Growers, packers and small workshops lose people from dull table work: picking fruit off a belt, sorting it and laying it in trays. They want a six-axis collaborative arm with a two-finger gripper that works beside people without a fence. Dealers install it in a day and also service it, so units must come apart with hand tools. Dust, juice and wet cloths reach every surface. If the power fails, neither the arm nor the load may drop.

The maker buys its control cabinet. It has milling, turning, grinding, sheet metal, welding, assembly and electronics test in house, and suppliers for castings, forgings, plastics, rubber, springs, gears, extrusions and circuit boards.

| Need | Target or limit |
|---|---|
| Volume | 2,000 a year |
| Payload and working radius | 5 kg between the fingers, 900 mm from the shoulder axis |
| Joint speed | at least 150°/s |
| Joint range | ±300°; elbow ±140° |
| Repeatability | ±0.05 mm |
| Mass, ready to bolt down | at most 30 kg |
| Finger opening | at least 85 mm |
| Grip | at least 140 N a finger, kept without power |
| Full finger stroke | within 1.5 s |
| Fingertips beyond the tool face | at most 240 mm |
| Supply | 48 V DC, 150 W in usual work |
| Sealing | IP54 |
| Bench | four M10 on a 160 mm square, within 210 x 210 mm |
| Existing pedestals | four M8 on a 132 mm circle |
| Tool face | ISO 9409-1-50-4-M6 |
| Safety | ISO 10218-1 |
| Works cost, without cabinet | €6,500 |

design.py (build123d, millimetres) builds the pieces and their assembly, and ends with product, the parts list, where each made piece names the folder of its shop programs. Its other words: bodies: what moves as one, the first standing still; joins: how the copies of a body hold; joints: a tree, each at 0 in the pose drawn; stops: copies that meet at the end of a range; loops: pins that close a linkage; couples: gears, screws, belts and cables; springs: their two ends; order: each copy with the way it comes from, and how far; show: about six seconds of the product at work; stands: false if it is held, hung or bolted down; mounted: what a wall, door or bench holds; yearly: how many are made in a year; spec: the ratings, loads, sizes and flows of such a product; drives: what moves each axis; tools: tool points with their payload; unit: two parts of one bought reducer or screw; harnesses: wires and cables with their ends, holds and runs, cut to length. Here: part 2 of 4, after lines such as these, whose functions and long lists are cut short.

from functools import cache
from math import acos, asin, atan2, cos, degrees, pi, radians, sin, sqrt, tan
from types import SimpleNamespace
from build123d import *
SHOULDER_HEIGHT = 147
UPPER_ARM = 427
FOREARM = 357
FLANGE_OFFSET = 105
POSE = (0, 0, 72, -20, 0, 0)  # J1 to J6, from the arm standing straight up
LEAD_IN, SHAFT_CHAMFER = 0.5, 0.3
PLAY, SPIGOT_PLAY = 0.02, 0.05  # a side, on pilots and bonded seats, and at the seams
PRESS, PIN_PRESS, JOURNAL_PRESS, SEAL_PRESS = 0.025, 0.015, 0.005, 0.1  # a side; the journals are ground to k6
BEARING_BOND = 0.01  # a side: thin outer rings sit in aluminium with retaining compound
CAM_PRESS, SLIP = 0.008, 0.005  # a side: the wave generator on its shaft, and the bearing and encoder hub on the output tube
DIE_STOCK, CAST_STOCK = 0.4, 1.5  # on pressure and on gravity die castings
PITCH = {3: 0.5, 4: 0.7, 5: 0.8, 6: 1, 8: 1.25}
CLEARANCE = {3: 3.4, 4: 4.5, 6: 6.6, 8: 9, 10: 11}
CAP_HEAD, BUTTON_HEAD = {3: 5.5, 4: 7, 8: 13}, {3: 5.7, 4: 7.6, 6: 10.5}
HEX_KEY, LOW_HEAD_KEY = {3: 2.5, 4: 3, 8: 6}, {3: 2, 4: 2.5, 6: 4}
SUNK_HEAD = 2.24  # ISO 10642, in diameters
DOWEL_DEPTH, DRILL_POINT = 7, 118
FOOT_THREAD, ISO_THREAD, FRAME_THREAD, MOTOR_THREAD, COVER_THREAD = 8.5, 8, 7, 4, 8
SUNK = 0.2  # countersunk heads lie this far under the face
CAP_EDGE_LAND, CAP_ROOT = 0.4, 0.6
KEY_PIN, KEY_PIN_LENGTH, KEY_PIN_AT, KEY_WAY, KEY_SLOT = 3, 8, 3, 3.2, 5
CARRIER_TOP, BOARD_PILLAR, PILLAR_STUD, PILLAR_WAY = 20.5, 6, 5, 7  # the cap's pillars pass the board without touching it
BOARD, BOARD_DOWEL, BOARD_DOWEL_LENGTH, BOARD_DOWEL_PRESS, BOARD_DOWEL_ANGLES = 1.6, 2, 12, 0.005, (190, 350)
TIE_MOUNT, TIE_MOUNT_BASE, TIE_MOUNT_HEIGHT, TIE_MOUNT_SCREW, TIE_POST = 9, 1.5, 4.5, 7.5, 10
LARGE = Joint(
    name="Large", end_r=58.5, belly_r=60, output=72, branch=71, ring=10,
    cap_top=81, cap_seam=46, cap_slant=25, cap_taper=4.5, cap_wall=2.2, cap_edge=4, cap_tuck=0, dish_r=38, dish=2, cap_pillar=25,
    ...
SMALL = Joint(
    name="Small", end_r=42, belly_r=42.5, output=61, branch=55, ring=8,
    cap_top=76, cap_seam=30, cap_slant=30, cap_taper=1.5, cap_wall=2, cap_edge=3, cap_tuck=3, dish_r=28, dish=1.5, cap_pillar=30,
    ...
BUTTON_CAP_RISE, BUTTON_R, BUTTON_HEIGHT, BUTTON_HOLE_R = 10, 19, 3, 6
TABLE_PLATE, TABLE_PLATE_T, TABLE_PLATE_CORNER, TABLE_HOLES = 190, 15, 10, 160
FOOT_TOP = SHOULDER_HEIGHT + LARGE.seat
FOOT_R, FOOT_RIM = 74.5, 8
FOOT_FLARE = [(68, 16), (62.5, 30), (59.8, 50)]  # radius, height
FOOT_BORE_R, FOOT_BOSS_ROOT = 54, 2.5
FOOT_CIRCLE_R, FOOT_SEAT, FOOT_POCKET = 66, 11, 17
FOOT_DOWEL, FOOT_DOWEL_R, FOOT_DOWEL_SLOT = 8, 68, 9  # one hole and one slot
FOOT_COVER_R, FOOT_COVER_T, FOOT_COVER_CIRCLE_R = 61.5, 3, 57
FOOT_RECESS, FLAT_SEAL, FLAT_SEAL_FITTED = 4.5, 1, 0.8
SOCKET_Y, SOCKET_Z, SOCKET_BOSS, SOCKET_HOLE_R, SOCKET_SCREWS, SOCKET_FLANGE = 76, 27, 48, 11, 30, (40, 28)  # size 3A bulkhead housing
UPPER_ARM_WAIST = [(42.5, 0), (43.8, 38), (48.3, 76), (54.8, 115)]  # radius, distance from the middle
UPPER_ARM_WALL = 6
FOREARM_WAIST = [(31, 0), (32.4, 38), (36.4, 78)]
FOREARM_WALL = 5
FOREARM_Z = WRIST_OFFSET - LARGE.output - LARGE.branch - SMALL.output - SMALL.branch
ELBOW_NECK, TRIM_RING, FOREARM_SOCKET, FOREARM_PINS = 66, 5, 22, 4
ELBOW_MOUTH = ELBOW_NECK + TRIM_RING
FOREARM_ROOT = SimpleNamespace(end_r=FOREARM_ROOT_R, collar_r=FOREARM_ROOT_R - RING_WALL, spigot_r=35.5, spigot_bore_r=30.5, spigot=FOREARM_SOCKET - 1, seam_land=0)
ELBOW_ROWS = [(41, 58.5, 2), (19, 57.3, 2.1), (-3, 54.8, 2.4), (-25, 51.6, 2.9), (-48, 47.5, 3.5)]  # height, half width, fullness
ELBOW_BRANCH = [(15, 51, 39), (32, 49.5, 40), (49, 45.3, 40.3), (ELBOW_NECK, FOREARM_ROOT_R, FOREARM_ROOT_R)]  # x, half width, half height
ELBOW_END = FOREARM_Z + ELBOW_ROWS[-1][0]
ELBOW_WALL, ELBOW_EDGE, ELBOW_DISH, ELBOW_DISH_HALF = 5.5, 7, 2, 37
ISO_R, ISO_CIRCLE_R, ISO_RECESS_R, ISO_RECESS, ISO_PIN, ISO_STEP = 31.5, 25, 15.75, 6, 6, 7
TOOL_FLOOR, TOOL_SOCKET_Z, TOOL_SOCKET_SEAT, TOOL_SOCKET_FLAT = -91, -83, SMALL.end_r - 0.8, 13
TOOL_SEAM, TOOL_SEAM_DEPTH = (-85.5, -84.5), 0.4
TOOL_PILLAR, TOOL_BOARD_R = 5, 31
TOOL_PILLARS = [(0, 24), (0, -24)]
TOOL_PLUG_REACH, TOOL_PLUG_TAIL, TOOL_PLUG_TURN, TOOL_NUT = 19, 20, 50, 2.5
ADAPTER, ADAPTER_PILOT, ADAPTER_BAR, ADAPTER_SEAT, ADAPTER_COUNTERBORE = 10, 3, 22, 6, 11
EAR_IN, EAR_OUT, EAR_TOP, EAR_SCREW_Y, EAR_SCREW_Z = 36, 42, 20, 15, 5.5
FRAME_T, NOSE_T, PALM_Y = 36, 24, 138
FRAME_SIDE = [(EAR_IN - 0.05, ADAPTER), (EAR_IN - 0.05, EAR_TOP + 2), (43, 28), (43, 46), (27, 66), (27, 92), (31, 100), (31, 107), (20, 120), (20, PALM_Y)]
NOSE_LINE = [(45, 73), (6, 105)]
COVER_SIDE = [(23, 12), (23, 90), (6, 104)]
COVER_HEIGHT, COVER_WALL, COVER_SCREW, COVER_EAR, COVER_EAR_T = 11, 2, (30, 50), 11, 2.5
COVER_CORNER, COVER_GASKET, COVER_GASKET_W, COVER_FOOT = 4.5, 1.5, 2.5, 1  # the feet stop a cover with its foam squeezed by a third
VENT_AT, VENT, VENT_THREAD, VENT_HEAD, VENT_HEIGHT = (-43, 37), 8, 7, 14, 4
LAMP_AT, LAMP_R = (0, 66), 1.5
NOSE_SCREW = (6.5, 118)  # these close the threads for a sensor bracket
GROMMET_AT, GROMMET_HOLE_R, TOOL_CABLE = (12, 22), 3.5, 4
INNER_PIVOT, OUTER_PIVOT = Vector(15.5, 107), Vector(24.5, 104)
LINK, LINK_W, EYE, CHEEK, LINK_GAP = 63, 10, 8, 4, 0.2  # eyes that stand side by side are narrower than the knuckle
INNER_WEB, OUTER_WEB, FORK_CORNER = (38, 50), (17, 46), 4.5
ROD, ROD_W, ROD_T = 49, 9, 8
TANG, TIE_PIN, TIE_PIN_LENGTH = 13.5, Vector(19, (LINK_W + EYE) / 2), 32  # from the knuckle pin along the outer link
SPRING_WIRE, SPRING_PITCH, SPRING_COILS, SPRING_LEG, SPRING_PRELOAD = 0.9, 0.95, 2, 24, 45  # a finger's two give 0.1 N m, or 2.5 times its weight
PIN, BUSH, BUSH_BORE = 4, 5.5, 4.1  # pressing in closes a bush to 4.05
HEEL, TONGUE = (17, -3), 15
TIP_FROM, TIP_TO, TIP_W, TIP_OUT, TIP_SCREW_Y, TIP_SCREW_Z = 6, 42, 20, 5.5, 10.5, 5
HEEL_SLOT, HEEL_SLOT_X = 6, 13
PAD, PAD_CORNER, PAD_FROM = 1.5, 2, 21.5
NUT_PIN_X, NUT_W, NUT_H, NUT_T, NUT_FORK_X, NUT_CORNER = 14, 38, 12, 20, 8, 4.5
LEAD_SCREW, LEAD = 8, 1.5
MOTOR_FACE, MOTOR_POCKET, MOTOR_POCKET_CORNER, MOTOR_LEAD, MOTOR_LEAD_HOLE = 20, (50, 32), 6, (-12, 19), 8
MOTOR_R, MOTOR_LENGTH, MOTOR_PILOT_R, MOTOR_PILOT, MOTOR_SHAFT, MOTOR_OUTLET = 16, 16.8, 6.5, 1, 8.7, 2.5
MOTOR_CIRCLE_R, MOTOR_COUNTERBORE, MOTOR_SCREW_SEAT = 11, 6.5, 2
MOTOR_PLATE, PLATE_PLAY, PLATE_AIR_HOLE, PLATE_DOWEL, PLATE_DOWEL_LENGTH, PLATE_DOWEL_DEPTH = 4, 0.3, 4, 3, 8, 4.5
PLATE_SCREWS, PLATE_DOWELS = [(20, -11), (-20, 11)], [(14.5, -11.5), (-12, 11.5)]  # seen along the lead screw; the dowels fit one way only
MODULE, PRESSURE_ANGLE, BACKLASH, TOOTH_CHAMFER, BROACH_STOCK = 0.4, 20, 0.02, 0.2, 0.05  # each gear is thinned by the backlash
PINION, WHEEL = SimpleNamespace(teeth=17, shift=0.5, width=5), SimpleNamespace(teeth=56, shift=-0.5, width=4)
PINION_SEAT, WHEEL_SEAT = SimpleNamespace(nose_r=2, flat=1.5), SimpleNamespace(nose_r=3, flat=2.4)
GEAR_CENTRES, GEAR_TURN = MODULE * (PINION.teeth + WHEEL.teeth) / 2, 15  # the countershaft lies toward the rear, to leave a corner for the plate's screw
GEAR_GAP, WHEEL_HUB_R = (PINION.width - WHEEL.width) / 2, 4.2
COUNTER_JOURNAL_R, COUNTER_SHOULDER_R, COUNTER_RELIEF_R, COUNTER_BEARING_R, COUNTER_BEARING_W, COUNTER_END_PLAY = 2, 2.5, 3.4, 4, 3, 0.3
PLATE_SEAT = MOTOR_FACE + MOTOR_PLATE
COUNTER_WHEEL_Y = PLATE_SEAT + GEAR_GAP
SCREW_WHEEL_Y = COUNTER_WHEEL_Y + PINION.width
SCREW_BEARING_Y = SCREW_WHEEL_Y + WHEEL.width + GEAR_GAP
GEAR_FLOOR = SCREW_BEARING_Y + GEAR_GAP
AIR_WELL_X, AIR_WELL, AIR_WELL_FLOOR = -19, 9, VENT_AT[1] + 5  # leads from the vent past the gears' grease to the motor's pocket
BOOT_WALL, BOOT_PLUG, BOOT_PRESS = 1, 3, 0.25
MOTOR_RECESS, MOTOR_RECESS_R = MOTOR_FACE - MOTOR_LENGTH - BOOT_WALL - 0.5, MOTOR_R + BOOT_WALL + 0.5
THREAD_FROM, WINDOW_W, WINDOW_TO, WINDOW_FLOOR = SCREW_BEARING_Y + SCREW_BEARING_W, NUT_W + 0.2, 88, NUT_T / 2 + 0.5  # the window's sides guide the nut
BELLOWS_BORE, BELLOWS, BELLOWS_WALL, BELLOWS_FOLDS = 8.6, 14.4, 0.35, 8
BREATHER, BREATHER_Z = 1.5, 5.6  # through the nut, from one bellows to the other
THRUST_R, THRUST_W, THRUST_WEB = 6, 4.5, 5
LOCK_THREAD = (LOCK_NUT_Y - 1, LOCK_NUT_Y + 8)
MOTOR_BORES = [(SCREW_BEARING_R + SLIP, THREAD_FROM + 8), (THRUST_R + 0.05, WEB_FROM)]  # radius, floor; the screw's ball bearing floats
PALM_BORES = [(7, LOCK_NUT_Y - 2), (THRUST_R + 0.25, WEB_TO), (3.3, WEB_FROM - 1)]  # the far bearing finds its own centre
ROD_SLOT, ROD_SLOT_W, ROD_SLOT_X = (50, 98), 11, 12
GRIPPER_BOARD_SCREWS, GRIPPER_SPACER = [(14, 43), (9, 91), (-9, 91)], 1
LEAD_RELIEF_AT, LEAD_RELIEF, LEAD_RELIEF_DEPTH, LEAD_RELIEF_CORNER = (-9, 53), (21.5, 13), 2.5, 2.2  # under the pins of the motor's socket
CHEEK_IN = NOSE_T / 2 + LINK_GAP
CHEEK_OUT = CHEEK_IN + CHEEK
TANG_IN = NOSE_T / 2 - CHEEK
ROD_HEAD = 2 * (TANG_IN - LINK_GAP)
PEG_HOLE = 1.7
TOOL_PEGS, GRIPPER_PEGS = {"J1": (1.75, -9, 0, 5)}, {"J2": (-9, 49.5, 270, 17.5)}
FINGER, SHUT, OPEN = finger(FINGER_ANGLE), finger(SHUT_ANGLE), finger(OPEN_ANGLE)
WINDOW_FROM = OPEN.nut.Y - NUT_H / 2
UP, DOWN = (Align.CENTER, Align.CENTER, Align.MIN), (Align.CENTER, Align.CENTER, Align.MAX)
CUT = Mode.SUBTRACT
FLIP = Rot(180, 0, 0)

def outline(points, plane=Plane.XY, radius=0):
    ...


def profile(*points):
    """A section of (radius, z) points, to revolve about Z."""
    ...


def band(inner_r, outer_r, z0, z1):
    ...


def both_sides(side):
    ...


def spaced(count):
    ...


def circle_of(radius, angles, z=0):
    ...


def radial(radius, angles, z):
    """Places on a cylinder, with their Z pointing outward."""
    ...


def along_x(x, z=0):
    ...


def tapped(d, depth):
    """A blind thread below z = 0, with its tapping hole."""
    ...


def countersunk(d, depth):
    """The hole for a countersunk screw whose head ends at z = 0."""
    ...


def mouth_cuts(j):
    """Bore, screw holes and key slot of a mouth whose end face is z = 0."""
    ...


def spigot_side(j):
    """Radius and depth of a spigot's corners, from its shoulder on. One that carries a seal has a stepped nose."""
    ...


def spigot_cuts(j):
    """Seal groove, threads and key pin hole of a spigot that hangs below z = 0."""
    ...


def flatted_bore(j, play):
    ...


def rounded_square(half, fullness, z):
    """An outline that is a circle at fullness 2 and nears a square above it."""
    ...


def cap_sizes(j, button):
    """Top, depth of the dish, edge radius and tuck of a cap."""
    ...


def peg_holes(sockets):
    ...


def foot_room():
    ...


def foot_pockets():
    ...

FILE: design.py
@cache
def foot_casting():
    neck, stock = FOOT_TOP - LARGE.ring, CAST_STOCK
    with BuildPart() as casting:
        with BuildSketch(Plane.XZ):
            with BuildLine():
                flare = Spline((FOOT_R - 0.3, FOOT_RIM), *FOOT_FLARE, (LARGE.end_r, neck))
                Polyline(flare @ 1, (LARGE.collar_r + 1.1, FOOT_TOP + stock), (0, FOOT_TOP + stock), (0, -stock), (FOOT_R, -stock), flare @ 0)
            make_face()
        revolve(axis=Axis.Z)
        half, top = SOCKET_BOSS / 2, SOCKET_Z + 20
        with BuildSketch(Plane.XZ) as boss:
            Polygon((-half, -stock), (half, -stock), (half - 2, top), (2 - half, top), align=None)
            fillet(boss.vertices().group_by(Axis.Y)[-1], 7)
        extrude(amount=-SOCKET_Y - 5)
        fillet(casting.edges(Select.NEW).filter_by(lambda e: e.center().Z > 0), FOOT_BOSS_ROOT)
        split(bisect_by=Plane((0, SOCKET_Y + 1, top), z_dir=(0, -1, -tan(radians(2)))))
        add(foot_room(), mode=CUT)
    return casting.part


SOCKET_PLACE = Pos(0, SOCKET_Y, SOCKET_Z) * Rot(-90, 0, 0)
SOCKET_SCREW_PLACES = [SOCKET_PLACE * Pos(side * SOCKET_SCREWS / 2, 0) for side in (1, -1)]
FOOT_COVER_SCREW_PLACES = [place * FLIP for place in circle_of(FOOT_COVER_CIRCLE_R, (20, 110, 200, 290))]


def make_foot():
    with BuildPart() as foot:
        add(foot_casting())
        split(bisect_by=Plane.XY)
        split(bisect_by=Plane.XZ.offset(-SOCKET_Y))
        Cylinder(FOOT_COVER_R + 0.5, FOOT_RECESS, align=UP, mode=CUT)
        revolve(band(LARGE.collar_r, FOOT_R, FOOT_TOP - LARGE.ring, FOOT_TOP + 3), Axis.Z, mode=CUT)
        with Locations((0, 0, FOOT_TOP)):
            add(mouth_cuts(LARGE), mode=CUT)
        extrude(foot_pockets(), amount=FOOT_TOP, mode=CUT)
        with Locations(*circle_of(FOOT_CIRCLE_R, spaced(4))):
            Hole(CLEARANCE[8] / 2)
        with BuildSketch():
            with Locations((FOOT_DOWEL_R, 0)):
                Circle(FOOT_DOWEL / 2)
            with Locations((-FOOT_DOWEL_R, 0)):
                SlotOverall(FOOT_DOWEL_SLOT, FOOT_DOWEL)
        extrude(amount=DOWEL_DEPTH + 0.5, mode=CUT)
        with Locations(*[Pos(0, 0, FOOT_RECESS) * place for place in FOOT_COVER_SCREW_PLACES], *SOCKET_SCREW_PLACES):
            add(tapped(3, FOOT_THREAD), mode=CUT)
        with Locations(SOCKET_PLACE):
            Cylinder(SOCKET_HOLE_R, 30, align=DOWN, mode=CUT)
    return foot.part


def make_foot_cover():
    with BuildPart() as cover:
        Cylinder(FOOT_COVER_R, FOOT_COVER_T, align=UP)
        with Locations(*[Pos(0, 0, SUNK) * place for place in FOOT_COVER_SCREW_PLACES]):
            add(countersunk(3, FOOT_COVER_T), mode=CUT)
    return cover.part


def make_foot_gasket():
    with BuildPart() as gasket:
        revolve(band(FOOT_BORE_R - 1, FOOT_COVER_R - 0.5, 0, FLAT_SEAL), Axis.Z)
        with Locations(*FOOT_COVER_SCREW_PLACES):
            Hole(CLEARANCE[3] / 2)
    return gasket.part


def make_socket_gasket():
    with BuildPart() as gasket:
        with BuildSketch():
            RectangleRounded(*SOCKET_FLANGE, 4)
        extrude(amount=FLAT_SEAL / 2, both=True)
        Hole(SOCKET_HOLE_R)
        with GridLocations(SOCKET_SCREWS, 0, 2, 1):
            Hole(CLEARANCE[3] / 2)
    return gasket.part


def make_supply_socket():
    with BuildPart() as socket:
        with BuildSketch():
            RectangleRounded(*SOCKET_FLANGE, 4)
        extrude(amount=3)
        with BuildSketch():
            RectangleRounded(23.5, 27, 3)
        extrude(amount=22)
        Cylinder(SOCKET_HOLE_R - 0.5, 8, align=DOWN)
        with Locations((0, 0, 22)):
            Box(18, 21, 10, align=DOWN, mode=CUT)
        with GridLocations(SOCKET_SCREWS, 0, 2, 1):
            Hole(1.7)
        for side in (1, -1):  # locking lever
            extrude(outline([(-4, 8), (3, 8), (9, 20), (9, 33), (-3, 33), (-3, 29), (4, 28), (3, 21)], Plane.XZ.offset(side * 14.1)), amount=0.7, both=True)
    return socket.part


# ================================================================ upper arm, elbow and forearm
UPPER_ARM_TUBE = SimpleNamespace(ends={-1: LARGE, 1: LARGE}, half=UPPER_ARM / 2 - LARGE.mouth, waist=UPPER_ARM_WAIST, wall=UPPER_ARM_WALL)
FOREARM_TUBE = SimpleNamespace(ends={-1: FOREARM_ROOT, 1: SMALL}, half=(FOREARM - SMALL.mouth - ELBOW_MOUTH) / 2, waist=FOREARM_WAIST, wall=FOREARM_WALL)
FOREARM_PIN_PLACES = radial(FOREARM_ROOT.collar_r - 0.3, spaced(FOREARM_PINS), -TRIM_RING / 2)


def waist_points(tube, inset=0):
    return [*[(r - inset, -s) for r, s in reversed(tube.waist[1:])], *[(r - inset, s) for r, s in tube.waist]]


def tube_skin(tube):
    """A waisted link along Z."""
    with BuildPart() as skin:
        with BuildSketch(Plane.XZ):
            with BuildLine():
                side = Spline((tube.ends[-1].end_r, -tube.half), *waist_points(tube), (tube.ends[1].end_r, tube.half))
                Polyline(side @ 1, (0, tube.half), (0, -tube.half), side @ 0)
            make_face()
        revolve(axis=Axis.Z)
    return skin.part


def tube_outside(tube):
    with BuildPart() as body:
        add(tube_skin(tube))
        for way, j in tube.ends.items():
            corners = [(0, 0), *spigot_side(j), (0, j.spigot)]
            revolve(profile(*[(r, way * (tube.half + depth)) for r, depth in corners]), Axis.Z)
    return body.part


def tube_room(tube, past=1):
    inner, land = waist_points(tube, tube.wall), tube.half - 5
    corners = lambda j, end: [(j.spigot_bore_r + 4.5, land - 6), (j.spigot_bore_r, land), (j.spigot_bore_r, end), (0, end)]
    low, high = ([(r, way * z) for r, z in corners(j, tube.half + j.spigot + past)] for way, j in tube.ends.items())
    with BuildPart() as room:
        with BuildSketch(Plane.XZ):
            with BuildLine():
                Spline(*inner)
                Polyline(inner[-1], *high, *reversed(low), inner[0])
            make_face()
        revolve(axis=Axis.Z)
    return room.part


def make_upper_arm():
    tube = UPPER_ARM_TUBE
    with BuildPart() as arm:
        add(tube_outside(tube))
        add(tube_room(tube), mode=CUT)
        with Locations(Pos(0, 0, -tube.half), Pos(0, 0, tube.half) * FLIP):
            add(spigot_cuts(LARGE), mode=CUT)
    return arm.part


def make_forearm():
    tube = FOREARM_TUBE
    with BuildPart() as arm:
        add(tube_outside(tube))
        add(tube_room(tube), mode=CUT)
        with Locations(Pos(0, 0, tube.half) * Rot(0, 180, 0)):
            add(spigot_cuts(SMALL), mode=CUT)
        with Locations(*[Pos(0, 0, -tube.half) * place for place in FOREARM_PIN_PLACES]):
            Cylinder(KEY_PIN / 2 - PIN_PRESS, 11, align=DOWN, mode=CUT)
    return arm.part


@cache
def elbow_skin():
    """Round at the elbow joint, a rounded square at its outer end, and flaring from the forearm."""
    with BuildPart() as skin:
        loft([rounded_square(half, fullness, FOREARM_Z + z) for z, half, fullness in ELBOW_ROWS])
        fillet(skin.faces().sort_by(Axis.Z)[0].edges(), ELBOW_EDGE)
        for x, half_width, half_height in ELBOW_BRANCH:
            with BuildSketch(Plane((x, 0, FOREARM_Z), (0, 1, 0), (1, 0, 0))):
                Ellipse(half_width, half_height)
        loft()
    return skin.part


@cache
def elbow_dish():
    fullness = ELBOW_ROWS[-1][2]
    with BuildPart() as dish:
        loft([rounded_square(ELBOW_DISH_HALF, fullness, ELBOW_END), rounded_square(ELBOW_DISH_HALF - 2 * ELBOW_DISH, fullness, ELBOW_END + ELBOW_DISH)])
    return dish.part


@cache
def elbow_room(past=3):
    bore_r, floor = LARGE.spigot_r - CAST_STOCK, ELBOW_END + ELBOW_DISH + ELBOW_WALL
    with BuildPart() as room:
        rows = [(bore_r - 0.5, 2, LARGE.seat - LARGE.ring), *[(half - ELBOW_WALL, n, FOREARM_Z + z) for z, half, n in ELBOW_ROWS[1:4]], (43.2, 3.3, floor)]
        loft([rounded_square(*row) for row in rows])
        revolve(band(0, bore_r, LARGE.seat - LARGE.ring, LARGE.seat + past), Axis.Z)
        with Locations(along_x(ELBOW_MOUTH - FOREARM_SOCKET, FOREARM_Z)):
            Cylinder(FOREARM_ROOT.end_r - 0.5, FOREARM_SOCKET, align=UP, mode=CUT)
        with Locations(along_x(0, FOREARM_Z)):
            Cylinder(FOREARM_ROOT.spigot_r - CAST_STOCK, ELBOW_MOUTH + past, align=UP)
    return room.part


def make_elbow():
    with BuildPart() as elbow:
        add(elbow_skin())
        add(elbow_dish(), mode=CUT)
        revolve(band(0, LARGE.collar_r, LARGE.seat - LARGE.ring, LARGE.seat), Axis.Z)
        with Locations(along_x(ELBOW_NECK, FOREARM_Z)):
            Cylinder(FOREARM_ROOT.collar_r, TRIM_RING, align=UP)
        add(elbow_room(), mode=CUT)
        with Locations((0, 0, LARGE.seat)):
            add(mouth_cuts(LARGE), mode=CUT)
        with Locations(along_x(ELBOW_MOUTH, FOREARM_Z)):
            CounterSinkHole(FOREARM_ROOT.spigot_r, FOREARM_ROOT.spigot_r + LEAD_IN, FOREARM_SOCKET, 90)
            with Locations(*FOREARM_PIN_PLACES):
                Cylinder(KEY_WAY / 2, 8, mode=CUT)
    return elbow.part


# ================================================================ tool flange
TOOL_SOCKET_PLACE = radial(TOOL_SOCKET_SEAT, [180], TOOL_SOCKET_Z)[0]
TOOL_PLUG_PLACE = TOOL_SOCKET_PLACE * Rot(0, 0, -TOOL_PLUG_TURN)


def make_tool_flange():
    j, face = SMALL, -FLANGE_OFFSET
    neck, step, register_r = j.seat - j.ring, face + ISO_STEP, ISO_R - PLAY / 2
    with BuildPart() as flange:
        revolve(profile((0, face + ISO_RECESS), (ISO_RECESS_R, face + ISO_RECESS), (ISO_RECESS_R, face + LEAD_IN), (ISO_RECESS_R + LEAD_IN, face),
                        (register_r - LEAD_IN, face), (register_r, face + LEAD_IN), (register_r, step), (j.end_r - 1.5, step), (j.end_r, step + 1.5), (j.end_r, neck),
                        (j.collar_r, neck), (j.collar_r, j.seat), (j.spigot_r - 2, j.seat), (j.spigot_r - 2, TOOL_FLOOR), (0, TOOL_FLOOR)), Axis.Z)
        revolve(band(j.end_r - TOOL_SEAM_DEPTH, j.end_r + 1, *TOOL_SEAM), Axis.Z, mode=CUT)
        with Locations((0, 0, j.seat)):
            add(mouth_cuts(j), mode=CUT)
        with Locations(*[place * FLIP for place in circle_of(ISO_CIRCLE_R, spaced(4), face)]):
            add(tapped(6, ISO_THREAD), mode=CUT)
        with Locations((ISO_CIRCLE_R, 0, face)):
            Cylinder(ISO_PIN / 2, DOWEL_DEPTH + 0.5, align=UP, mode=CUT)
        with Locations(*[(x, y, TOOL_FLOOR) for x, y in TOOL_PILLARS]):
            add(tapped(3, PILLAR_STUD + 1), mode=CUT)
        with Locations(TOOL_SOCKET_PLACE):
            Cylinder(TOOL_SOCKET_FLAT / 2, 2, align=UP, mode=CUT)
            Cylinder(4, 8, align=DOWN, mode=CUT)
    return flange.part


def make_tool_board():
    with BuildPart() as board:
        with BuildSketch():
            Circle(TOOL_BOARD_R)
            split(bisect_by=Plane.YZ.offset(-22))
            with Locations(*TOOL_PILLARS):
                Circle(1.6, mode=CUT)
            with Locations(*peg_holes(TOOL_PEGS)):
                Circle(PEG_HOLE / 2, mode=CUT)
        extrude(amount=BOARD)
    return board.part


def make_tool_socket():
    """M8, eight pins, IEC 61076-2-104. It is turned until its key points the plug at the gripper, and then locked by its nut."""
    with BuildPart() as socket:
        revolve(band(0, 4, -8, 9), Axis.Z)
    return socket.part


def make_tool_socket_nut():
    with BuildPart() as nut:
        extrude(hexagon(10), amount=TOOL_NUT)
        Hole(4)
    return nut.part


def make_tool_plug():
    with BuildPart() as plug:
        revolve(band(0, 5, 3, TOOL_PLUG_REACH + 5), Axis.Z)
        fillet(plug.edges().sort_by(Axis.Z)[-1], 2)
        with Locations(along_x(0, TOOL_PLUG_REACH)):
            Cone(4.5, 3.2, TOOL_PLUG_TAIL, align=UP)
        Cylinder(4, 9, align=UP, mode=CUT)
    return plug.part


def make_button_pad():
    with BuildPart() as pad:
        Cylinder(BUTTON_R, BUTTON_HEIGHT, align=UP)
        fillet(pad.edges().sort_by(Axis.Z)[-1], 2)
        Cylinder(BUTTON_HOLE_R - 0.2, 3, align=DOWN)
        with Locations((0, 0, 0), *circle_of(11.5, spaced(4))):
            Cylinder(4.5, BUTTON_HEIGHT + 0.4, align=UP)
    return pad.part


# ================================================================ gripper
EAR_SCREW_PLACES = [Pos(side * (EAR_OUT - SUNK), EAR_SCREW_Y, z) * Rot(0, 90 * side, 0) for side in (1, -1) for z in (EAR_SCREW_Z, -EAR_SCREW_Z)]
TIP_SCREW_PLACES = [Pos(TIP_OUT - SUNK, TIP_SCREW_Y, z) * Rot(0, 90, 0) for z in (TIP_SCREW_Z, -TIP_SCREW_Z)]
COVER_SCREW_POINTS = both_sides([COVER_SCREW])
NOSE_SCREW_PLACES = [Pos(x, y, NOSE_T / 2 - SUNK) for x, y in both_sides([NOSE_SCREW])]
VENT_PLACE, VENT_WAY = Pos(*VENT_AT) * Rot(0, -90, 0), AIR_WELL_X - VENT_AT[0]
TO_TIPS = Rot(-90, 0, 0)
SIDES = (Location(), Rot(0, 180, 0))
FRAME_PIVOTS = both_sides([(INNER_PIVOT.X, INNER_PIVOT.Y), (OUTER_PIVOT.X, OUTER_PIVOT.Y)])
GEAR_LINE = Rot(0, 0, GEAR_TURN)
COUNTER_PLACE = GEAR_LINE * Pos(GEAR_CENTRES, 0)
MOTOR_SCREW_PLACES = circle_of(MOTOR_CIRCLE_R, spaced(3))


def tip_radius(gear):
    return MODULE * (gear.teeth / 2 + 1 + gear.shift)


def gear_room():
    return bar((0, 0), COUNTER_PLACE.position, 2 * (tip_radius(WHEEL) + GEAR_GAP))


def motor_pocket(oversize=0):
    """Seen along the lead screw: room for the motor plate, for the motor in its boot, and for the gears to pass."""
    with BuildSketch() as pocket:
        RectangleRounded(*MOTOR_POCKET, MOTOR_POCKET_CORNER)
        Circle(MOTOR_R + BOOT_WALL - BOOT_PRESS)
        add(gear_room())
        if oversize:
            offset(amount=oversize)
    return pocket.sketch


def led_in_bore(radius, depth):
    """A bore below z = 0, with its lead-in."""
    with BuildPart() as seat:
        revolve(profile((0, 0), (radius + SHAFT_CHAMFER, 0), (radius, -SHAFT_CHAMFER), (radius, -depth), (0, -depth)), Axis.Z)
    return seat.part


def counter_seat():
    """Its shoulder touches the outer ring only."""
    with BuildPart() as seat:
        add(led_in_bore(COUNTER_BEARING_R + BEARING_BOND, COUNTER_BEARING_W))
        Cylinder(COUNTER_RELIEF_R, MOTOR_PLATE, align=DOWN)
    return seat.part


def make_gripper_adapter():
    """Z runs from the tool flange toward the tips."""
    with BuildPart() as adapter:
        with BuildSketch() as plan:
            Circle(ISO_R)
            Rectangle(2 * EAR_OUT, ADAPTER_BAR)
            fillet(plan.vertices().filter_by(lambda v: abs(v.X) < ISO_R), 4.5)
        extrude(amount=EAR_TOP)
        with Locations((0, 0, ADAPTER)):
            Box(2 * EAR_IN, 2 * EAR_IN, EAR_TOP, align=UP, mode=CUT)
            Hole(MOTOR_RECESS_R, ADAPTER - MOTOR_RECESS)
        pilot_r = ISO_RECESS_R - PLAY
        revolve(profile((0, 0), (pilot_r, 0), (pilot_r, LEAD_IN - ADAPTER_PILOT), (pilot_r - LEAD_IN, -ADAPTER_PILOT), (0, -ADAPTER_PILOT)), Axis.Z)
        with Locations(*circle_of(ISO_CIRCLE_R, spaced(4), ADAPTER)):
            CounterBoreHole(CLEARANCE[6] / 2, ADAPTER_COUNTERBORE / 2, ADAPTER - ADAPTER_SEAT)
        with Locations((0, ISO_CIRCLE_R)):
            Hole(ISO_PIN / 2 - PIN_PRESS)
        with Locations(*[TO_TIPS.inverse() * place for place in EAR_SCREW_PLACES]):
            add(countersunk(3, EAR_OUT - EAR_IN), mode=CUT)
    return adapter.part

def make_gripper_frame():
    with BuildPart() as frame:
        extrude(outline(both_sides(FRAME_SIDE)), amount=FRAME_T / 2, both=True)
        fillet(frame.edges().filter_by(Axis.Z).filter_by(lambda e: ADAPTER + 1 < e.center().Y < PALM_Y - 1), 5.5)
        for side in SIDES:  # the links lie in these steps
            step = outline(both_sides([(NOSE_LINE[0][0], PALM_Y + 1), *NOSE_LINE]), Plane(side).offset(NOSE_T / 2))
            extrude(step, amount=FRAME_T, dir=Plane(side).z_dir, mode=CUT)
        with BuildSketch(Plane.XY.offset(WINDOW_FLOOR)):
            with Locations((0, (WINDOW_FROM + WINDOW_TO) / 2)):
                RectangleRounded(WINDOW_W, WINDOW_TO - WINDOW_FROM, NUT_CORNER - 0.2)
        extrude(amount=-FRAME_T, mode=CUT)
        for way in (1, -1):
            with BuildSketch(Plane.YZ.offset(way * ROD_SLOT_X)):
                with Locations((sum(ROD_SLOT) / 2, 0)):
                    RectangleRounded(ROD_SLOT[1] - ROD_SLOT[0], ROD_SLOT_W, 3.2)
            extrude(amount=way * EAR_OUT, mode=CUT)
        extrude(TO_TIPS * motor_pocket(), amount=PLATE_SEAT, mode=CUT)
        extrude(TO_TIPS * gear_room(), amount=GEAR_FLOOR, mode=CUT)
        with Locations(TO_TIPS * Pos(0, 0, GEAR_FLOOR) * FLIP):
            for radius, floor in MOTOR_BORES:
                add(led_in_bore(radius, floor - GEAR_FLOOR), mode=CUT)
        with Locations(TO_TIPS * COUNTER_PLACE * Pos(0, 0, GEAR_FLOOR) * FLIP):
            add(counter_seat(), mode=CUT)
        with Locations(TO_TIPS * Pos(AIR_WELL_X, 0)):
            Cylinder(AIR_WELL / 2, AIR_WELL_FLOOR, align=UP, mode=CUT)
        with Locations(Pos(0, PALM_Y) * TO_TIPS):
            for radius, floor in PALM_BORES:
                Cylinder(radius, PALM_Y - floor, align=DOWN, mode=CUT)
        with Locations(*[TO_TIPS * Pos(x, y, PLATE_SEAT) * FLIP for x, y in PLATE_SCREWS]):
            add(tapped(3, FRAME_THREAD), mode=CUT)
        with Locations(*[TO_TIPS * Pos(x, y, PLATE_SEAT) for x, y in PLATE_DOWELS]):
            Cylinder(PLATE_DOWEL / 2 - PIN_PRESS, PLATE_DOWEL_DEPTH + 0.5, align=UP, mode=CUT)
        with Locations(*[place * Pos(0, 0, EAR_IN - EAR_OUT + SUNK) for place in EAR_SCREW_PLACES]):
            add(tapped(3, FRAME_THREAD), mode=CUT)
        with Locations(*[side * Pos(x, y, FRAME_T / 2) for side in SIDES for x, y in COVER_SCREW_POINTS]):
            add(tapped(4, COVER_THREAD), mode=CUT)
        with Locations(*[(x, y, FRAME_T / 2) for x, y in GRIPPER_BOARD_SCREWS]):
            add(tapped(3, FRAME_THREAD), mode=CUT)
        with Locations(*NOSE_SCREW_PLACES):
            add(tapped(3, FRAME_THREAD), mode=CUT)
            add(countersunk(3, 2), mode=CUT)
        with Locations((*MOTOR_LEAD, FRAME_T / 2)):
            Cylinder(MOTOR_LEAD_HOLE / 2, 4, align=DOWN, mode=CUT)
        with BuildSketch(Plane.XY.offset(FRAME_T / 2)):
            with Locations(LEAD_RELIEF_AT):
                RectangleRounded(*LEAD_RELIEF, LEAD_RELIEF_CORNER)
        extrude(amount=-LEAD_RELIEF_DEPTH, mode=CUT)
        with Locations(VENT_PLACE):
            Cylinder(VENT / 2, VENT_THREAD + 2, align=DOWN, mode=CUT)
            Cylinder((VENT - PITCH[VENT]) / 2, VENT_WAY, align=DOWN, mode=CUT)
        with Locations(*FRAME_PIVOTS):
            Hole(PIN / 2)
    return frame.part


def cover_plan(inset):
    with BuildSketch() as plan:
        add(outline(both_sides(COVER_SIDE)))
        if inset:
            offset(amount=-inset)
        fillet(plan.vertices(), COVER_CORNER - inset)
    return plan.sketch


def cover_body(inset):
    with BuildPart() as body:
        extrude(cover_plan(inset), amount=COVER_HEIGHT - inset, taper=2)
        fillet(body.edges().group_by(Axis.Z)[-1], 2.5 - inset)
    return body.part


def make_gripper_cover_gasket():
    with BuildPart() as gasket:
        extrude(cover_plan(0), amount=COVER_GASKET)
        extrude(cover_plan(COVER_GASKET_W), amount=COVER_GASKET, mode=CUT)
    return gasket.part


def make_gripper_cover(front):
    with BuildPart() as cover:
        add(cover_body(0))
        with BuildSketch():
            with Locations((0, COVER_SCREW[1])):
                SlotCenterToCenter(2 * COVER_SCREW[0], COVER_EAR)
        extrude(amount=COVER_EAR_T, taper=2)
        fillet(cover.edges().filter_by_position(Axis.Z, COVER_EAR_T - 0.01, COVER_EAR_T + 0.01).sort_by_distance((0, COVER_SCREW[1]))[:2], CAP_ROOT)
        add(cover_body(COVER_WALL), mode=CUT)
        with Locations(*COVER_SCREW_POINTS):
            Cone(COVER_EAR / 2 - 0.6, COVER_EAR / 2 - 0.5, COVER_FOOT, align=DOWN)
            Hole(CLEARANCE[4] / 2)
        if front:
            with Locations(GROMMET_AT):
                Hole(GROMMET_HOLE_R)
            with Locations(LAMP_AT):
                Hole(LAMP_R)
    return cover.part


def bar(a, b, width):
    with BuildSketch() as sketch:
        SlotCenterPoint((Vector(a) + Vector(b)) / 2, b, width)
    return sketch.sketch


def heading(a, b):
    """A place at a whose X points to b."""
    return Pos(a) * Rot(0, 0, degrees(atan2(b.Y - a.Y, b.X - a.X)))


def make_link(side, length, web, near_gap=CHEEK_IN):
    """Two cheeks along X, joined by a web. A narrower fork at the near end is a tang for the knuckle."""
    with BuildPart() as link:
        with BuildSketch():
            add(side)
            with Locations((0, 0), (length, 0)):
                Circle(BUSH / 2, mode=CUT)
        extrude(amount=CHEEK_OUT, both=True)
        with BuildSketch(Plane.XZ):
            for middle, gap in ((web[0] - LINK / 2, near_gap), (web[1] + LINK / 2, CHEEK_IN)):
                with Locations((middle, 0)):
                    RectangleRounded(LINK, 2 * gap, FORK_CORNER)
            if near_gap < CHEEK_IN:
                with Locations(*[(TANG - LINK / 2, side * NOSE_T) for side in (1, -1)]):
                    RectangleRounded(LINK, NOSE_T, FORK_CORNER)
        extrude(amount=LINK, both=True, mode=CUT)
    return link.part


INNER_LEG, OUTER_LEG = heading(INNER_PIVOT, FINGER.inner), heading(FINGER.knuckle, FINGER.outer)
OUTER_LINK = (FINGER.outer - FINGER.knuckle).length
OUTER_TAPER = degrees(asin((LINK_W - EYE) / 2 / (OUTER_LINK - OUTER_WEB[1])))
KNUCKLE_PIVOTS = [Vector(), (OUTER_LEG.inverse() * Pos(OUTER_PIVOT)).position]
SPRING_R = (LINK_W + SPRING_WIRE) / 2
SPRING_SPREAD = degrees(atan2(TIE_PIN.Y, TIE_PIN.X) - asin((LINK_W - PIN) / 2 / TIE_PIN.length))
SPRING_WINDING = 360 * SPRING_COILS + 180 - SPRING_SPREAD
SPRING_RISE = SPRING_PITCH * SPRING_WINDING / 360


def curl_angle():
    """When the work stops an inner link, the outer link leaves its stop and curls the fingertip, at most until the two links meet."""
    root = (OUTER_LEG.inverse() * Pos(INNER_PIVOT)).position
    tip = Vector(OUTER_LINK, 0) + Vector(-sqrt((OUTER_PIVOT - INNER_PIVOT).length ** 2 - EYE**2), EYE).rotate(Axis.Z, -OUTER_TAPER)
    between = acos((root.length**2 + tip.length**2 - LINK**2) / (2 * root.length * tip.length))
    return degrees(between + atan2(tip.Y, tip.X) - atan2(root.Y, root.X))


def make_inner_link():
    return make_link(bar((0, 0), (LINK, 0), EYE), LINK, INNER_WEB)


def make_outer_link():
    half = LINK_W / 2
    with BuildSketch() as side:
        with BuildLine():
            eye = CenterArc((OUTER_LINK, 0), EYE / 2, OUTER_TAPER - 90, 180 - 2 * OUTER_TAPER)
            Polyline(eye @ 1, (OUTER_WEB[1], half), (0, half))
            CenterArc((0, 0), half, 90, 180)
            Polyline((0, -half), (OUTER_WEB[1], -half), eye @ 0)
        make_face()
    return make_link(side.sketch, OUTER_LINK, OUTER_WEB, TANG_IN)


def make_knuckle_plate():
    """Two of these and a tie pin are a finger's crank. The outer link rests on their flat toes while the pads stand parallel."""
    knuckle, pivot = KNUCKLE_PIVOTS
    with BuildPart() as plate:
        with BuildSketch() as plan:
            add([bar(pivot, knuckle, EYE), bar(pivot, TIE_PIN, EYE)])
            Polygon((EYE / 4, LINK_W / 2), (TIE_PIN.X, LINK_W / 2), TIE_PIN, pivot, align=None)
            fillet(plan.vertices().sort_by_distance((LINK_W / 2, LINK_W / 2))[0], FORK_CORNER)
            with Locations(*KNUCKLE_PIVOTS):
                Circle(BUSH / 2, mode=CUT)
            with Locations(TIE_PIN):
                Circle(PIN / 2 - PIN_PRESS, mode=CUT)
        extrude(amount=CHEEK)
    return plate.part


def make_knuckle_spring():
    """Sits on the rod's head, with one leg on the back of the outer link and the other over the tie pin."""
    half = SPRING_PITCH / 2
    with BuildPart() as spring:
        revolve(band(SPRING_R - half, SPRING_R + half, -half, SPRING_RISE + half), Axis.Z)
        with Locations(Pos(0, -SPRING_R) * along_x(0, SPRING_RISE), Rot(0, 0, SPRING_SPREAD) * Pos(0, SPRING_R) * along_x(0)):
            Cylinder(SPRING_WIRE / 2, SPRING_LEG, align=UP)
    return spring.part


def make_drive_rod():
    with BuildPart() as rod:
        extrude(bar((0, 0), (ROD, 0), ROD_W), amount=ROD_T / 2, both=True)
        Hole(BUSH / 2)
        with Locations((ROD, 0)):
            Cylinder(ROD_W / 2, ROD_HEAD)  # fills the tang, so that its pin is sheared and not bent
            Hole(PIN / 2)
    return rod.part


def make_drive_nut():
    with BuildPart() as nut:
        with BuildSketch():
            RectangleRounded(NUT_W, NUT_H, NUT_CORNER)
        extrude(amount=NUT_T / 2, both=True)
        with GridLocations(2 * NUT_FORK_X + 12, 0, 2, 1):
            Box(12, NUT_H + 2, ROD_T + 0.4, mode=CUT)
        with GridLocations(2 * NUT_PIN_X, 0, 2, 1):
            Hole(PIN / 2 - PIN_PRESS)
        with Locations(TO_TIPS):
            Hole(LEAD_SCREW / 2)
        with Locations(Pos(0, 0, BREATHER_Z) * TO_TIPS):
            Hole(BREATHER / 2)
    return nut.part


def make_finger_carrier():
    outer, half = OUTER_PIVOT - INNER_PIVOT, LINK_W / 2
    with BuildPart() as carrier:
        with BuildSketch() as plan:
            Polygon((-half, TONGUE), (-half, -4), (outer.X, outer.Y - 6), (HEEL[0] + 4, HEEL[1] - 2), (HEEL[0] + 2, half), (0, half), (0, TONGUE), align=None)
            fillet(plan.vertices().filter_by(lambda v: v.Y < 0 or v.X > 1), 4)
            with Locations((0, 0), outer):
                Circle(PIN / 2, mode=CUT)
        extrude(amount=NOSE_T / 2, both=True)
        with Locations((HEEL_SLOT_X, 0)):
            Box(HEEL[0], 2 * TONGUE, HEEL_SLOT, align=(Align.MIN, Align.CENTER, Align.CENTER), mode=CUT)
        with Locations(*TIP_SCREW_PLACES):
            Cylinder(1.5, 12, align=DOWN, mode=CUT)
    return carrier.part


def make_fingertip():
    half = LINK_W / 2
    with BuildPart() as tip:
        extrude(outline([(0, TIP_FROM), (TIP_OUT, TIP_FROM), (TIP_OUT, TIP_TO - 10), (0.5, TIP_TO), (-half, TIP_TO), (-half, TONGUE), (0, TONGUE)]), amount=TIP_W / 2, both=True)
        with Locations(*TIP_SCREW_PLACES):
            add(countersunk(3, TIP_OUT), mode=CUT)
    return tip.part


def make_pad(length, width, thickness, corner=PAD_CORNER):
    with BuildPart() as pad:
        with BuildSketch():
            RectangleRounded(length, width, corner)
        extrude(amount=thickness)
    return pad.part


def make_gripper_board():
    with BuildPart() as board:
        extrude(outline(both_sides([(19.5, 28), (19.5, 88), (5, 100.5)]), radius=1.5), amount=BOARD, dir=(0, 0, 1))
        with Locations(*GRIPPER_BOARD_SCREWS):
            Hole(1.6)
        with Locations(*peg_holes(GRIPPER_PEGS)):
            Hole(PEG_HOLE / 2)
    return board.part


def make_gripper_motor():
    """Z = 0 is its mounting face; the body lies below."""
    bore_r = PINION_SEAT.nose_r + 0.05
    with BuildPart() as motor:
        Cylinder(MOTOR_R, MOTOR_LENGTH, align=DOWN)
        Cylinder(MOTOR_PILOT_R - PLAY / 2, MOTOR_PILOT, align=UP)
        revolve(profile((0, MOTOR_PILOT), (bore_r, MOTOR_PILOT), (bore_r, -1.9), (5.05, -1.9), (5.05, -9), (0, -9)), Axis.Z, mode=CUT)
        with Locations(*MOTOR_SCREW_PLACES):
            Cylinder(1.5, MOTOR_THREAD, align=DOWN, mode=CUT)
    return motor.part


def driving_flat(seat, z0, z1):
    """What a shaft loses to the flat for a gear."""
    with BuildPart() as flat:
        with Locations((-seat.flat - 1, 0, z0)):
            Box(2, 2 * seat.nose_r, z1 - z0, align=UP)
    return flat.part


def make_gripper_motor_output():
    shaft_r = PINION_SEAT.nose_r
    with BuildPart() as output:
        revolve(profile((0, MOTOR_SHAFT), (shaft_r, MOTOR_SHAFT), (shaft_r, -2), (5, -2), (5, -8.9), (0, -8.9)), Axis.Z)
        add(driving_flat(PINION_SEAT, MOTOR_SHAFT - PINION.width, MOTOR_SHAFT), mode=CUT)
    return output.part


def make_motor_plate():
    """Carries the motor, whose face is z = 0, and the countershaft's near bearing, and is the lid of the gear room."""
    with BuildPart() as plate:
        with BuildSketch() as plan:
            RectangleRounded(*[size - 2 * PLATE_PLAY for size in MOTOR_POCKET], MOTOR_POCKET_CORNER - PLATE_PLAY)
            with Locations(COUNTER_PLACE * Rot(0, 0, 180)):
                Circle(tip_radius(WHEEL) + GEAR_GAP - PLATE_PLAY)
            fillet(plan.edges().sort_by(Axis.X)[-1].vertices(), MOTOR_POCKET_CORNER)
        extrude(amount=MOTOR_PLATE)
        with Locations(FLIP):
            add(led_in_bore(MOTOR_PILOT_R, MOTOR_PLATE), mode=CUT)
        with Locations(COUNTER_PLACE * Pos(0, 0, MOTOR_PLATE)):
            add(counter_seat(), mode=CUT)
        with Locations(*[place * Pos(0, 0, MOTOR_PLATE) for place in MOTOR_SCREW_PLACES]):
            CounterBoreHole(CLEARANCE[3] / 2, MOTOR_COUNTERBORE / 2, MOTOR_PLATE - MOTOR_SCREW_SEAT)
        with Locations(*PLATE_SCREWS):
            Hole(CLEARANCE[3] / 2)
        with Locations(*[(x, y, MOTOR_PLATE) for x, y in PLATE_DOWELS]):
            add(led_in_bore((PLATE_DOWEL + PLAY) / 2, MOTOR_PLATE), mode=CUT)
        with Locations((AIR_WELL_X, 0)):
            Hole(PLATE_AIR_HOLE / 2)
    return plate.part


def gear_teeth(gear):
    """Involute teeth with round roots, the first on X. They stand a little past the blank, which gives them their tips."""
    angle, pitch_r, tip_r, step = radians(PRESSURE_ANGLE), MODULE * gear.teeth / 2, tip_radius(gear), 360 / gear.teeth
    base_r, thickness = pitch_r * cos(angle), MODULE * (pi / 2 + 2 * gear.shift * tan(angle)) - BACKLASH
    involute = lambda r: tan(acos(base_r / r)) - acos(base_r / r)
    radii = [tip_r - MODULE * depth for depth in (2, 1.8, 1.4, 0.7, -0.1)]
    flank = [(r, degrees(thickness / (2 * pitch_r) + involute(pitch_r) - involute(r))) for r in radii]
    point = lambda r, turn: Vector(r, 0).rotate(Axis.Z, turn)
    with BuildSketch() as teeth:
        with BuildLine():
            for k in range(gear.teeth):
                rising, falling = Spline(*[point(r, k * step - half) for r, half in flank]), Spline(*[point(r, k * step + half) for r, half in flank])
                Line(rising @ 1, falling @ 1)
                ThreePointArc(falling @ 0, point(tip_r - 2.25 * MODULE, (k + 0.5) * step), (rising @ 0).rotate(Axis.Z, step))
        make_face()
    return teeth.sketch


def gear_rim(gear, z):
    """Radius and height of the corners of a blank's rim, which is chamfered to slide into mesh."""
    r, end = tip_radius(gear), z + gear.width
    return [(r - TOOTH_CHAMFER, z), (r, z + TOOTH_CHAMFER), (r, end - TOOTH_CHAMFER), (r - TOOTH_CHAMFER, end)]


def pinion_blank():
    hole_r, mouth_r = PINION_SEAT.flat - BROACH_STOCK, PINION_SEAT.nose_r + SHAFT_CHAMFER
    return [(hole_r, mouth_r - hole_r), (mouth_r, 0), *gear_rim(PINION, 0), (hole_r, PINION.width)]


def make_motor_pinion():
    """Bonded on the shaft's flat, as the motor's bearings would not bear a press."""
    with BuildPart() as pinion:
        revolve(profile(*pinion_blank()), Axis.Z)
        extrude(flatted_bore(PINION_SEAT, PLAY / 2), amount=PINION.width, mode=CUT)
        extrude(gear_teeth(PINION), amount=PINION.width, mode=Mode.INTERSECT)
    return pinion.part


def wheel_blank():
    hole_r, mouth_r, hub = WHEEL_SEAT.flat - BROACH_STOCK, WHEEL_SEAT.nose_r + SHAFT_CHAMFER, WHEEL.width + GEAR_GAP
    return [(hole_r, 0), *gear_rim(WHEEL, 0), (WHEEL_HUB_R, WHEEL.width), (WHEEL_HUB_R, hub), (mouth_r, hub), (hole_r, hub + hole_r - mouth_r)]


def make_gear_wheel():
    """One is bonded on the countershaft's flat and one on the lead screw's, hub first."""
    with BuildPart() as wheel:
        revolve(profile(*wheel_blank()), Axis.Z)
        extrude(flatted_bore(WHEEL_SEAT, PLAY / 2), amount=WHEEL.width + GEAR_GAP, mode=CUT)
        extrude(gear_teeth(WHEEL), amount=WHEEL.width + GEAR_GAP, mode=Mode.INTERSECT)
    return wheel.part


def countershaft_blank():
    journal_r, seat_r, lead, pinion = COUNTER_JOURNAL_R - SLIP, WHEEL_SEAT.nose_r, SHAFT_CHAMFER, SCREW_WHEEL_Y - GEAR_GAP
    near, far = PLATE_SEAT + COUNTER_END_PLAY / 2, GEAR_FLOOR - COUNTER_END_PLAY / 2
    start, end = near - COUNTER_BEARING_W, far + COUNTER_BEARING_W
    return [(0, start), (journal_r - lead, start), (journal_r, start + lead), (journal_r, near), (COUNTER_SHOULDER_R, near), (COUNTER_SHOULDER_R, COUNTER_WHEEL_Y),
            (seat_r - lead, COUNTER_WHEEL_Y), (seat_r, COUNTER_WHEEL_Y + lead), (seat_r, pinion), *gear_rim(PINION, pinion),
            (COUNTER_SHOULDER_R, pinion + PINION.width), (COUNTER_SHOULDER_R, far), (journal_r, far), (journal_r, end - lead), (journal_r - lead, end), (0, end)]


def make_countershaft():
    """The second stage's pinion is cut on it. Z runs from the tool flange toward the tips."""
    with BuildPart() as shaft:
        revolve(profile(*countershaft_blank()), Axis.Z)
        add(driving_flat(WHEEL_SEAT, PLATE_SEAT, SCREW_WHEEL_Y - GEAR_GAP), mode=CUT)
        extrude(gear_teeth(PINION), amount=THREAD_FROM, mode=Mode.INTERSECT)
    return shaft.part


def make_lead_screw():
    """Hangs from two thrust bearings, which its lock nut sets against a web of the frame. A ball bearing beside its wheel takes the teeth's force."""
    step, end = LOCK_THREAD
    with BuildPart() as screw:
        revolve(profile((0, SCREW_WHEEL_Y), (WHEEL_SEAT.nose_r, SCREW_WHEEL_Y), (WHEEL_SEAT.nose_r, THREAD_FROM), (LEAD_SCREW / 2, THREAD_FROM), (LEAD_SCREW / 2, WINDOW_TO),
                        (3, WINDOW_TO), (3, step), (2.5, step), (2.5, end), (0, end)), Axis.Z)
        chamfer(screw.edges().sort_by(Axis.Z)[0], SHAFT_CHAMFER)
        add(driving_flat(WHEEL_SEAT, SCREW_WHEEL_Y, SCREW_BEARING_Y), mode=CUT)
    return screw.part


def make_bellows(seats):
    """Longer when free than the widest gap between its seats, so that its flat ends always press on them."""
    low, high = sorted(seats)
    rise = (high - low - BELLOWS_WALL) / (2 * BELLOWS_FOLDS)
    inner, outer = BELLOWS_BORE / 2, BELLOWS / 2
    with BuildPart() as bellows:
        with BuildSketch(Plane.XZ):
            for k in range(2 * BELLOWS_FOLDS):
                (r0, r1), z = (inner, outer) if k % 2 else (outer, inner), low + k * rise
                flank = [(r0, z), (r1, z + rise), (r1, z + rise + BELLOWS_WALL), (r0, z + BELLOWS_WALL)]
                Polygon(*(flank if k % 2 else reversed(flank)), align=None)
            with Locations((outer - 0.4, low + BELLOWS_WALL / 2), (outer - 0.4, high - BELLOWS_WALL / 2)):
                Rectangle(0.8, BELLOWS_WALL)
        revolve(axis=Axis.Z)
    return bellows.part


def make_motor_boot():
    """Plugs the mouth of the motor's pocket, which is z = 0, and covers the motor's end."""
    end = MOTOR_FACE - MOTOR_LENGTH - ADAPTER
    with BuildPart() as boot:
        extrude(motor_pocket(BOOT_PRESS), amount=BOOT_PLUG)
        Cylinder(MOTOR_R + BOOT_WALL, BOOT_WALL - end, align=DOWN)
        fillet(boot.edges().sort_by(Axis.Z)[0], BOOT_WALL)
        revolve(band(0, MOTOR_R, end, BOOT_PLUG), Axis.Z, mode=CUT)
    return boot.part


def make_vent():
    with BuildPart() as vent:
        extrude(hexagon(VENT_HEAD), amount=VENT_HEIGHT / 2)
        Cylinder(VENT_HEAD / 2 - 1, VENT_HEIGHT, align=UP)
        fillet(vent.edges().sort_by(Axis.Z)[-1], 1)
        Cylinder(VENT / 2, VENT_THREAD, align=DOWN)
    return vent.part


def make_pivot_pin():
    """Z = 0 is the middle of the link; the groove takes a DIN 6799 clip."""
    groove = CHEEK_OUT + 0.1
    with BuildPart() as pin:
        revolve(band(0, 3.5, CHEEK_OUT + 0.1, CHEEK_OUT + 1.7), Axis.Z)
        chamfer(pin.edges().sort_by(Axis.Z)[-1], 0.6)
        revolve(band(0, PIN / 2 - 0.01, -groove - 2, CHEEK_OUT + 0.1), Axis.Z)
        revolve(band(1.6, PIN, -groove - 0.65, -groove), Axis.Z, mode=CUT)
    return pin.part


def make_light_pipe():
    with BuildPart() as pipe:
        Cylinder(LAMP_R + 0.5, 0.6, align=UP)
        fillet(pipe.edges().sort_by(Axis.Z)[-1], 0.5)
        Cylinder(LAMP_R - 2 * PLAY, 6, align=DOWN)
    return pipe.part


def make_grommet():
    with BuildPart() as grommet:
        revolve(band(TOOL_CABLE / 2, 5, -COVER_WALL - 1, 1.5), Axis.Z)
        revolve(band(GROMMET_HOLE_R, 6, -COVER_WALL, 0), Axis.Z, mode=CUT)
    return grommet.part


# ================================================================ standard parts
@cache
def make_ring(inner_r, outer_r, height):
    with BuildPart() as ring:
        revolve(band(inner_r, outer_r, 0, height), Axis.Z)
    return ring.part


def make_bearing(bore_r, outer_r, width):
    """The inner ring with its raceway, and the outer ring with the row of balls."""
    race_r = bore_r + 0.32 * (outer_r - bore_r)
    with BuildPart() as inner:
        revolve(band(bore_r, race_r, 0, width), Axis.Z)
        revolve(band(race_r - 0.45, race_r, 0.3 * width, 0.7 * width), Axis.Z, mode=CUT)
    with BuildPart() as outer:
        revolve(band(race_r + 0.2, outer_r, 0, width), Axis.Z)
        revolve(band(race_r - 0.45 + PLAY, outer_r, 0.3 * width + PLAY, 0.7 * width - PLAY), Axis.Z)
    return inner.part, outer.part


def make_thrust_bearing():
    """The shaft washer with its raceway, and the housing washer with the row of balls, which stands on z = 0."""
    with BuildPart() as shaft_washer:
        revolve(band(3, THRUST_R - 0.1, 3, THRUST_W), Axis.Z)
        revolve(band(3.8, 5.2, 3, 3.5), Axis.Z, mode=CUT)
    with BuildPart() as housing_washer:
        revolve(band(3.1, THRUST_R, 0, 2.8), Axis.Z)
        revolve(band(3.8 + PLAY, 5.2 - PLAY, 0, 3.5 - PLAY), Axis.Z)
    return shaft_washer.part, housing_washer.part


def make_oring(bore, cord):
    with BuildPart() as ring:
        Torus((bore + cord) / 2, cord / 2)
    return ring.part


def hexagon(across, z=0):
    with BuildSketch(Plane.XY.offset(z)) as sketch:
        RegularPolygon(across / 2, 6, major_radius=False)
    return sketch.sketch


@cache
def make_cap_screw(d, length):
    with BuildPart() as screw:
        Cylinder(CAP_HEAD[d] / 2, d, align=UP)
        Cylinder(d / 2, length, align=DOWN)
        extrude(hexagon(HEX_KEY[d], d), amount=-0.55 * d, mode=CUT)
    return screw.part


@cache
def make_sunk_screw(d, length):
    head_r = SUNK_HEAD * d / 2
    with BuildPart() as screw:
        revolve(profile((0, 0), (head_r, 0), (d / 2, d / 2 - head_r), (d / 2, -length), (0, -length)), Axis.Z)
        extrude(hexagon(LOW_HEAD_KEY[d]), amount=-0.44 * d, mode=CUT)
    return screw.part


@cache
def make_button_screw(d, length):
    with BuildPart() as screw:
        Cylinder(BUTTON_HEAD[d] / 2, 0.55 * d, align=UP)
        fillet(screw.edges().sort_by(Axis.Z)[-1], 0.5 * d)
        Cylinder(d / 2, length, align=DOWN)
        extrude(hexagon(LOW_HEAD_KEY[d], 0.55 * d), amount=-0.33 * d, mode=CUT)
    return screw.part


@cache
def make_set_screw(d, length):
    with BuildPart() as screw:
        Cylinder(d / 2, length, align=DOWN)
        extrude(hexagon(d / 2), amount=-d / 2, mode=CUT)
    return screw.part


def make_lock_nut():
    with BuildPart() as nut:
        extrude(hexagon(8), amount=4.7)
        Cylinder(3.7, 6.2, align=UP)
        Hole(2.5)
    return nut.part


@cache
def make_dowel(d, length):
    with BuildPart() as pin:
        Cylinder(d / 2, length, align=UP)
        chamfer(pin.edges().filter_by(GeomType.CIRCLE), d / 10)
    return pin.part


@cache
def make_pillar(length):
    with BuildPart() as pillar:
        extrude(hexagon(5), amount=length)
        Cylinder(1.5, PILLAR_STUD, align=DOWN)
        with Locations((0, 0, length)):
            Cylinder(1.5, min(9, length - 0.5), align=DOWN, mode=CUT)
    return pillar.part


def make_clip(inner_r, outer_r, thickness, gap):
    with BuildPart() as clip:
        revolve(band(inner_r, outer_r, 0, thickness), Axis.Z)
        with Locations((-outer_r, 0)):
            Box(2 * outer_r, gap, 3 * thickness, mode=CUT)
    return clip.part


def make_tie_mount():
    with BuildPart() as mount:
        extrude(bar((0, 0), (0, TIE_MOUNT_SCREW), TIE_MOUNT), amount=TIE_MOUNT_BASE)
        Box(TIE_MOUNT - 3, TIE_MOUNT - 3, TIE_MOUNT_HEIGHT, align=UP)
        with Locations(*circle_of(0, (0, 90), TIE_MOUNT_BASE)):
            Box(3, TIE_MOUNT, 1.8, align=UP, mode=CUT)
        with Locations((0, TIE_MOUNT_SCREW)):
            Hole(1.6)
    return mount.part


# ================================================================ places
def joint_frames():
    """For J1 to J6, where the housing stands and where the output stands."""
    turn = [Rot(0, 0, angle) for angle in POSE]
    large_step, small_step = (along_x(j.mouth - j.seat) for j in (LARGE, SMALL))
    out1 = BASE * Pos(0, 0, SHOULDER_HEIGHT)
    house1 = out1 * turn[0]
    out2 = house1 * large_step
    house2 = out2 * turn[1]
    house3 = house2 * Pos(UPPER_ARM, 0) * Rot(0, 0, 180)
    out3 = house3 * Rot(0, 0, 180) * turn[2]
    house4 = out3 * Pos(FOREARM, 0, FOREARM_Z) * Rot(0, 180, 0)
    out4 = house4 * turn[3].inverse()
    house5 = out4 * small_step.inverse()
    out5 = house5 * Rot(0, 0, 90) * turn[4]
    house6 = out5 * small_step.inverse()
    return [house1, house2, house3, house4, house5, house6], [out1, out2, out3, out4, out5, house6 * turn[5]]


BASE = Pos(0, 0, TABLE_PLATE_T)
SIZES = (LARGE, LARGE, LARGE, SMALL, SMALL, SMALL)
HOUSINGS, OUTPUTS = joint_frames()
ELBOW, TOOL = OUTPUTS[2], OUTPUTS[5]
FOREARM_MOUTH = ELBOW * along_x(ELBOW_MOUTH, FOREARM_Z)
OUTPUT_MOUTHS = [place * Pos(0, 0, j.seat) for place, j in zip(OUTPUTS, SIZES)]
BRANCH_MOUTHS = [place * along_x(j.mouth) for place, j in zip(HOUSINGS, SIZES)]
SEAMS = {LARGE: [OUTPUT_MOUTHS[0], *BRANCH_MOUTHS[:3], OUTPUT_MOUTHS[2]], SMALL: [*BRANCH_MOUTHS[3:], OUTPUT_MOUTHS[5]]}
HAND = TOOL * Location(Plane((0, 0, -FLANGE_OFFSET), (0, 1, 0), (-1, 0, 0)))
HAND_AXIS = HAND * TO_TIPS
MOTOR_PLACE, SCREW_AXIS, COUNTER_AXIS = HAND_AXIS * Pos(0, 0, MOTOR_FACE), HAND_AXIS * GEAR_LINE, HAND_AXIS * COUNTER_PLACE
ROTOR_PLACE = MOTOR_PLACE * GEAR_LINE * Rot(0, 0, 180)  # a gap of its pinion faces the countershaft
FINGERS = [HAND * side for side in SIDES]
PIVOTS = (INNER_PIVOT, OUTER_PIVOT, FINGER.knuckle, FINGER.inner, FINGER.outer)
BUSH_SEATS = [*[(pivot, CHEEK_IN) for pivot in PIVOTS], (FINGER.knuckle, TANG_IN)]
SPRING_PLACES = [OUTER_LEG * Pos(0, 0, (side * (ROD_T / 2 + TANG_IN) - SPRING_RISE) / 2) for side in (1, -1)]
BUTTON_FLOOR = SMALL.cap_top + BUTTON_CAP_RISE - cap_sizes(SMALL, True)[1]
PAD_MIDDLE = (PAD_FROM + TIP_TO) / 2


def in_joints(j, piece, places=(Location(),), z=0, frames=HOUSINGS):
    """A piece's copies in the three joints of one size."""
    return [frame * Pos(0, 0, z) * place * piece for frame, size in zip(frames, SIZES) if size is j for place in places]


def from_below(radius, count):
    return [place * FLIP for place in circle_of(radius, spaced(count))]
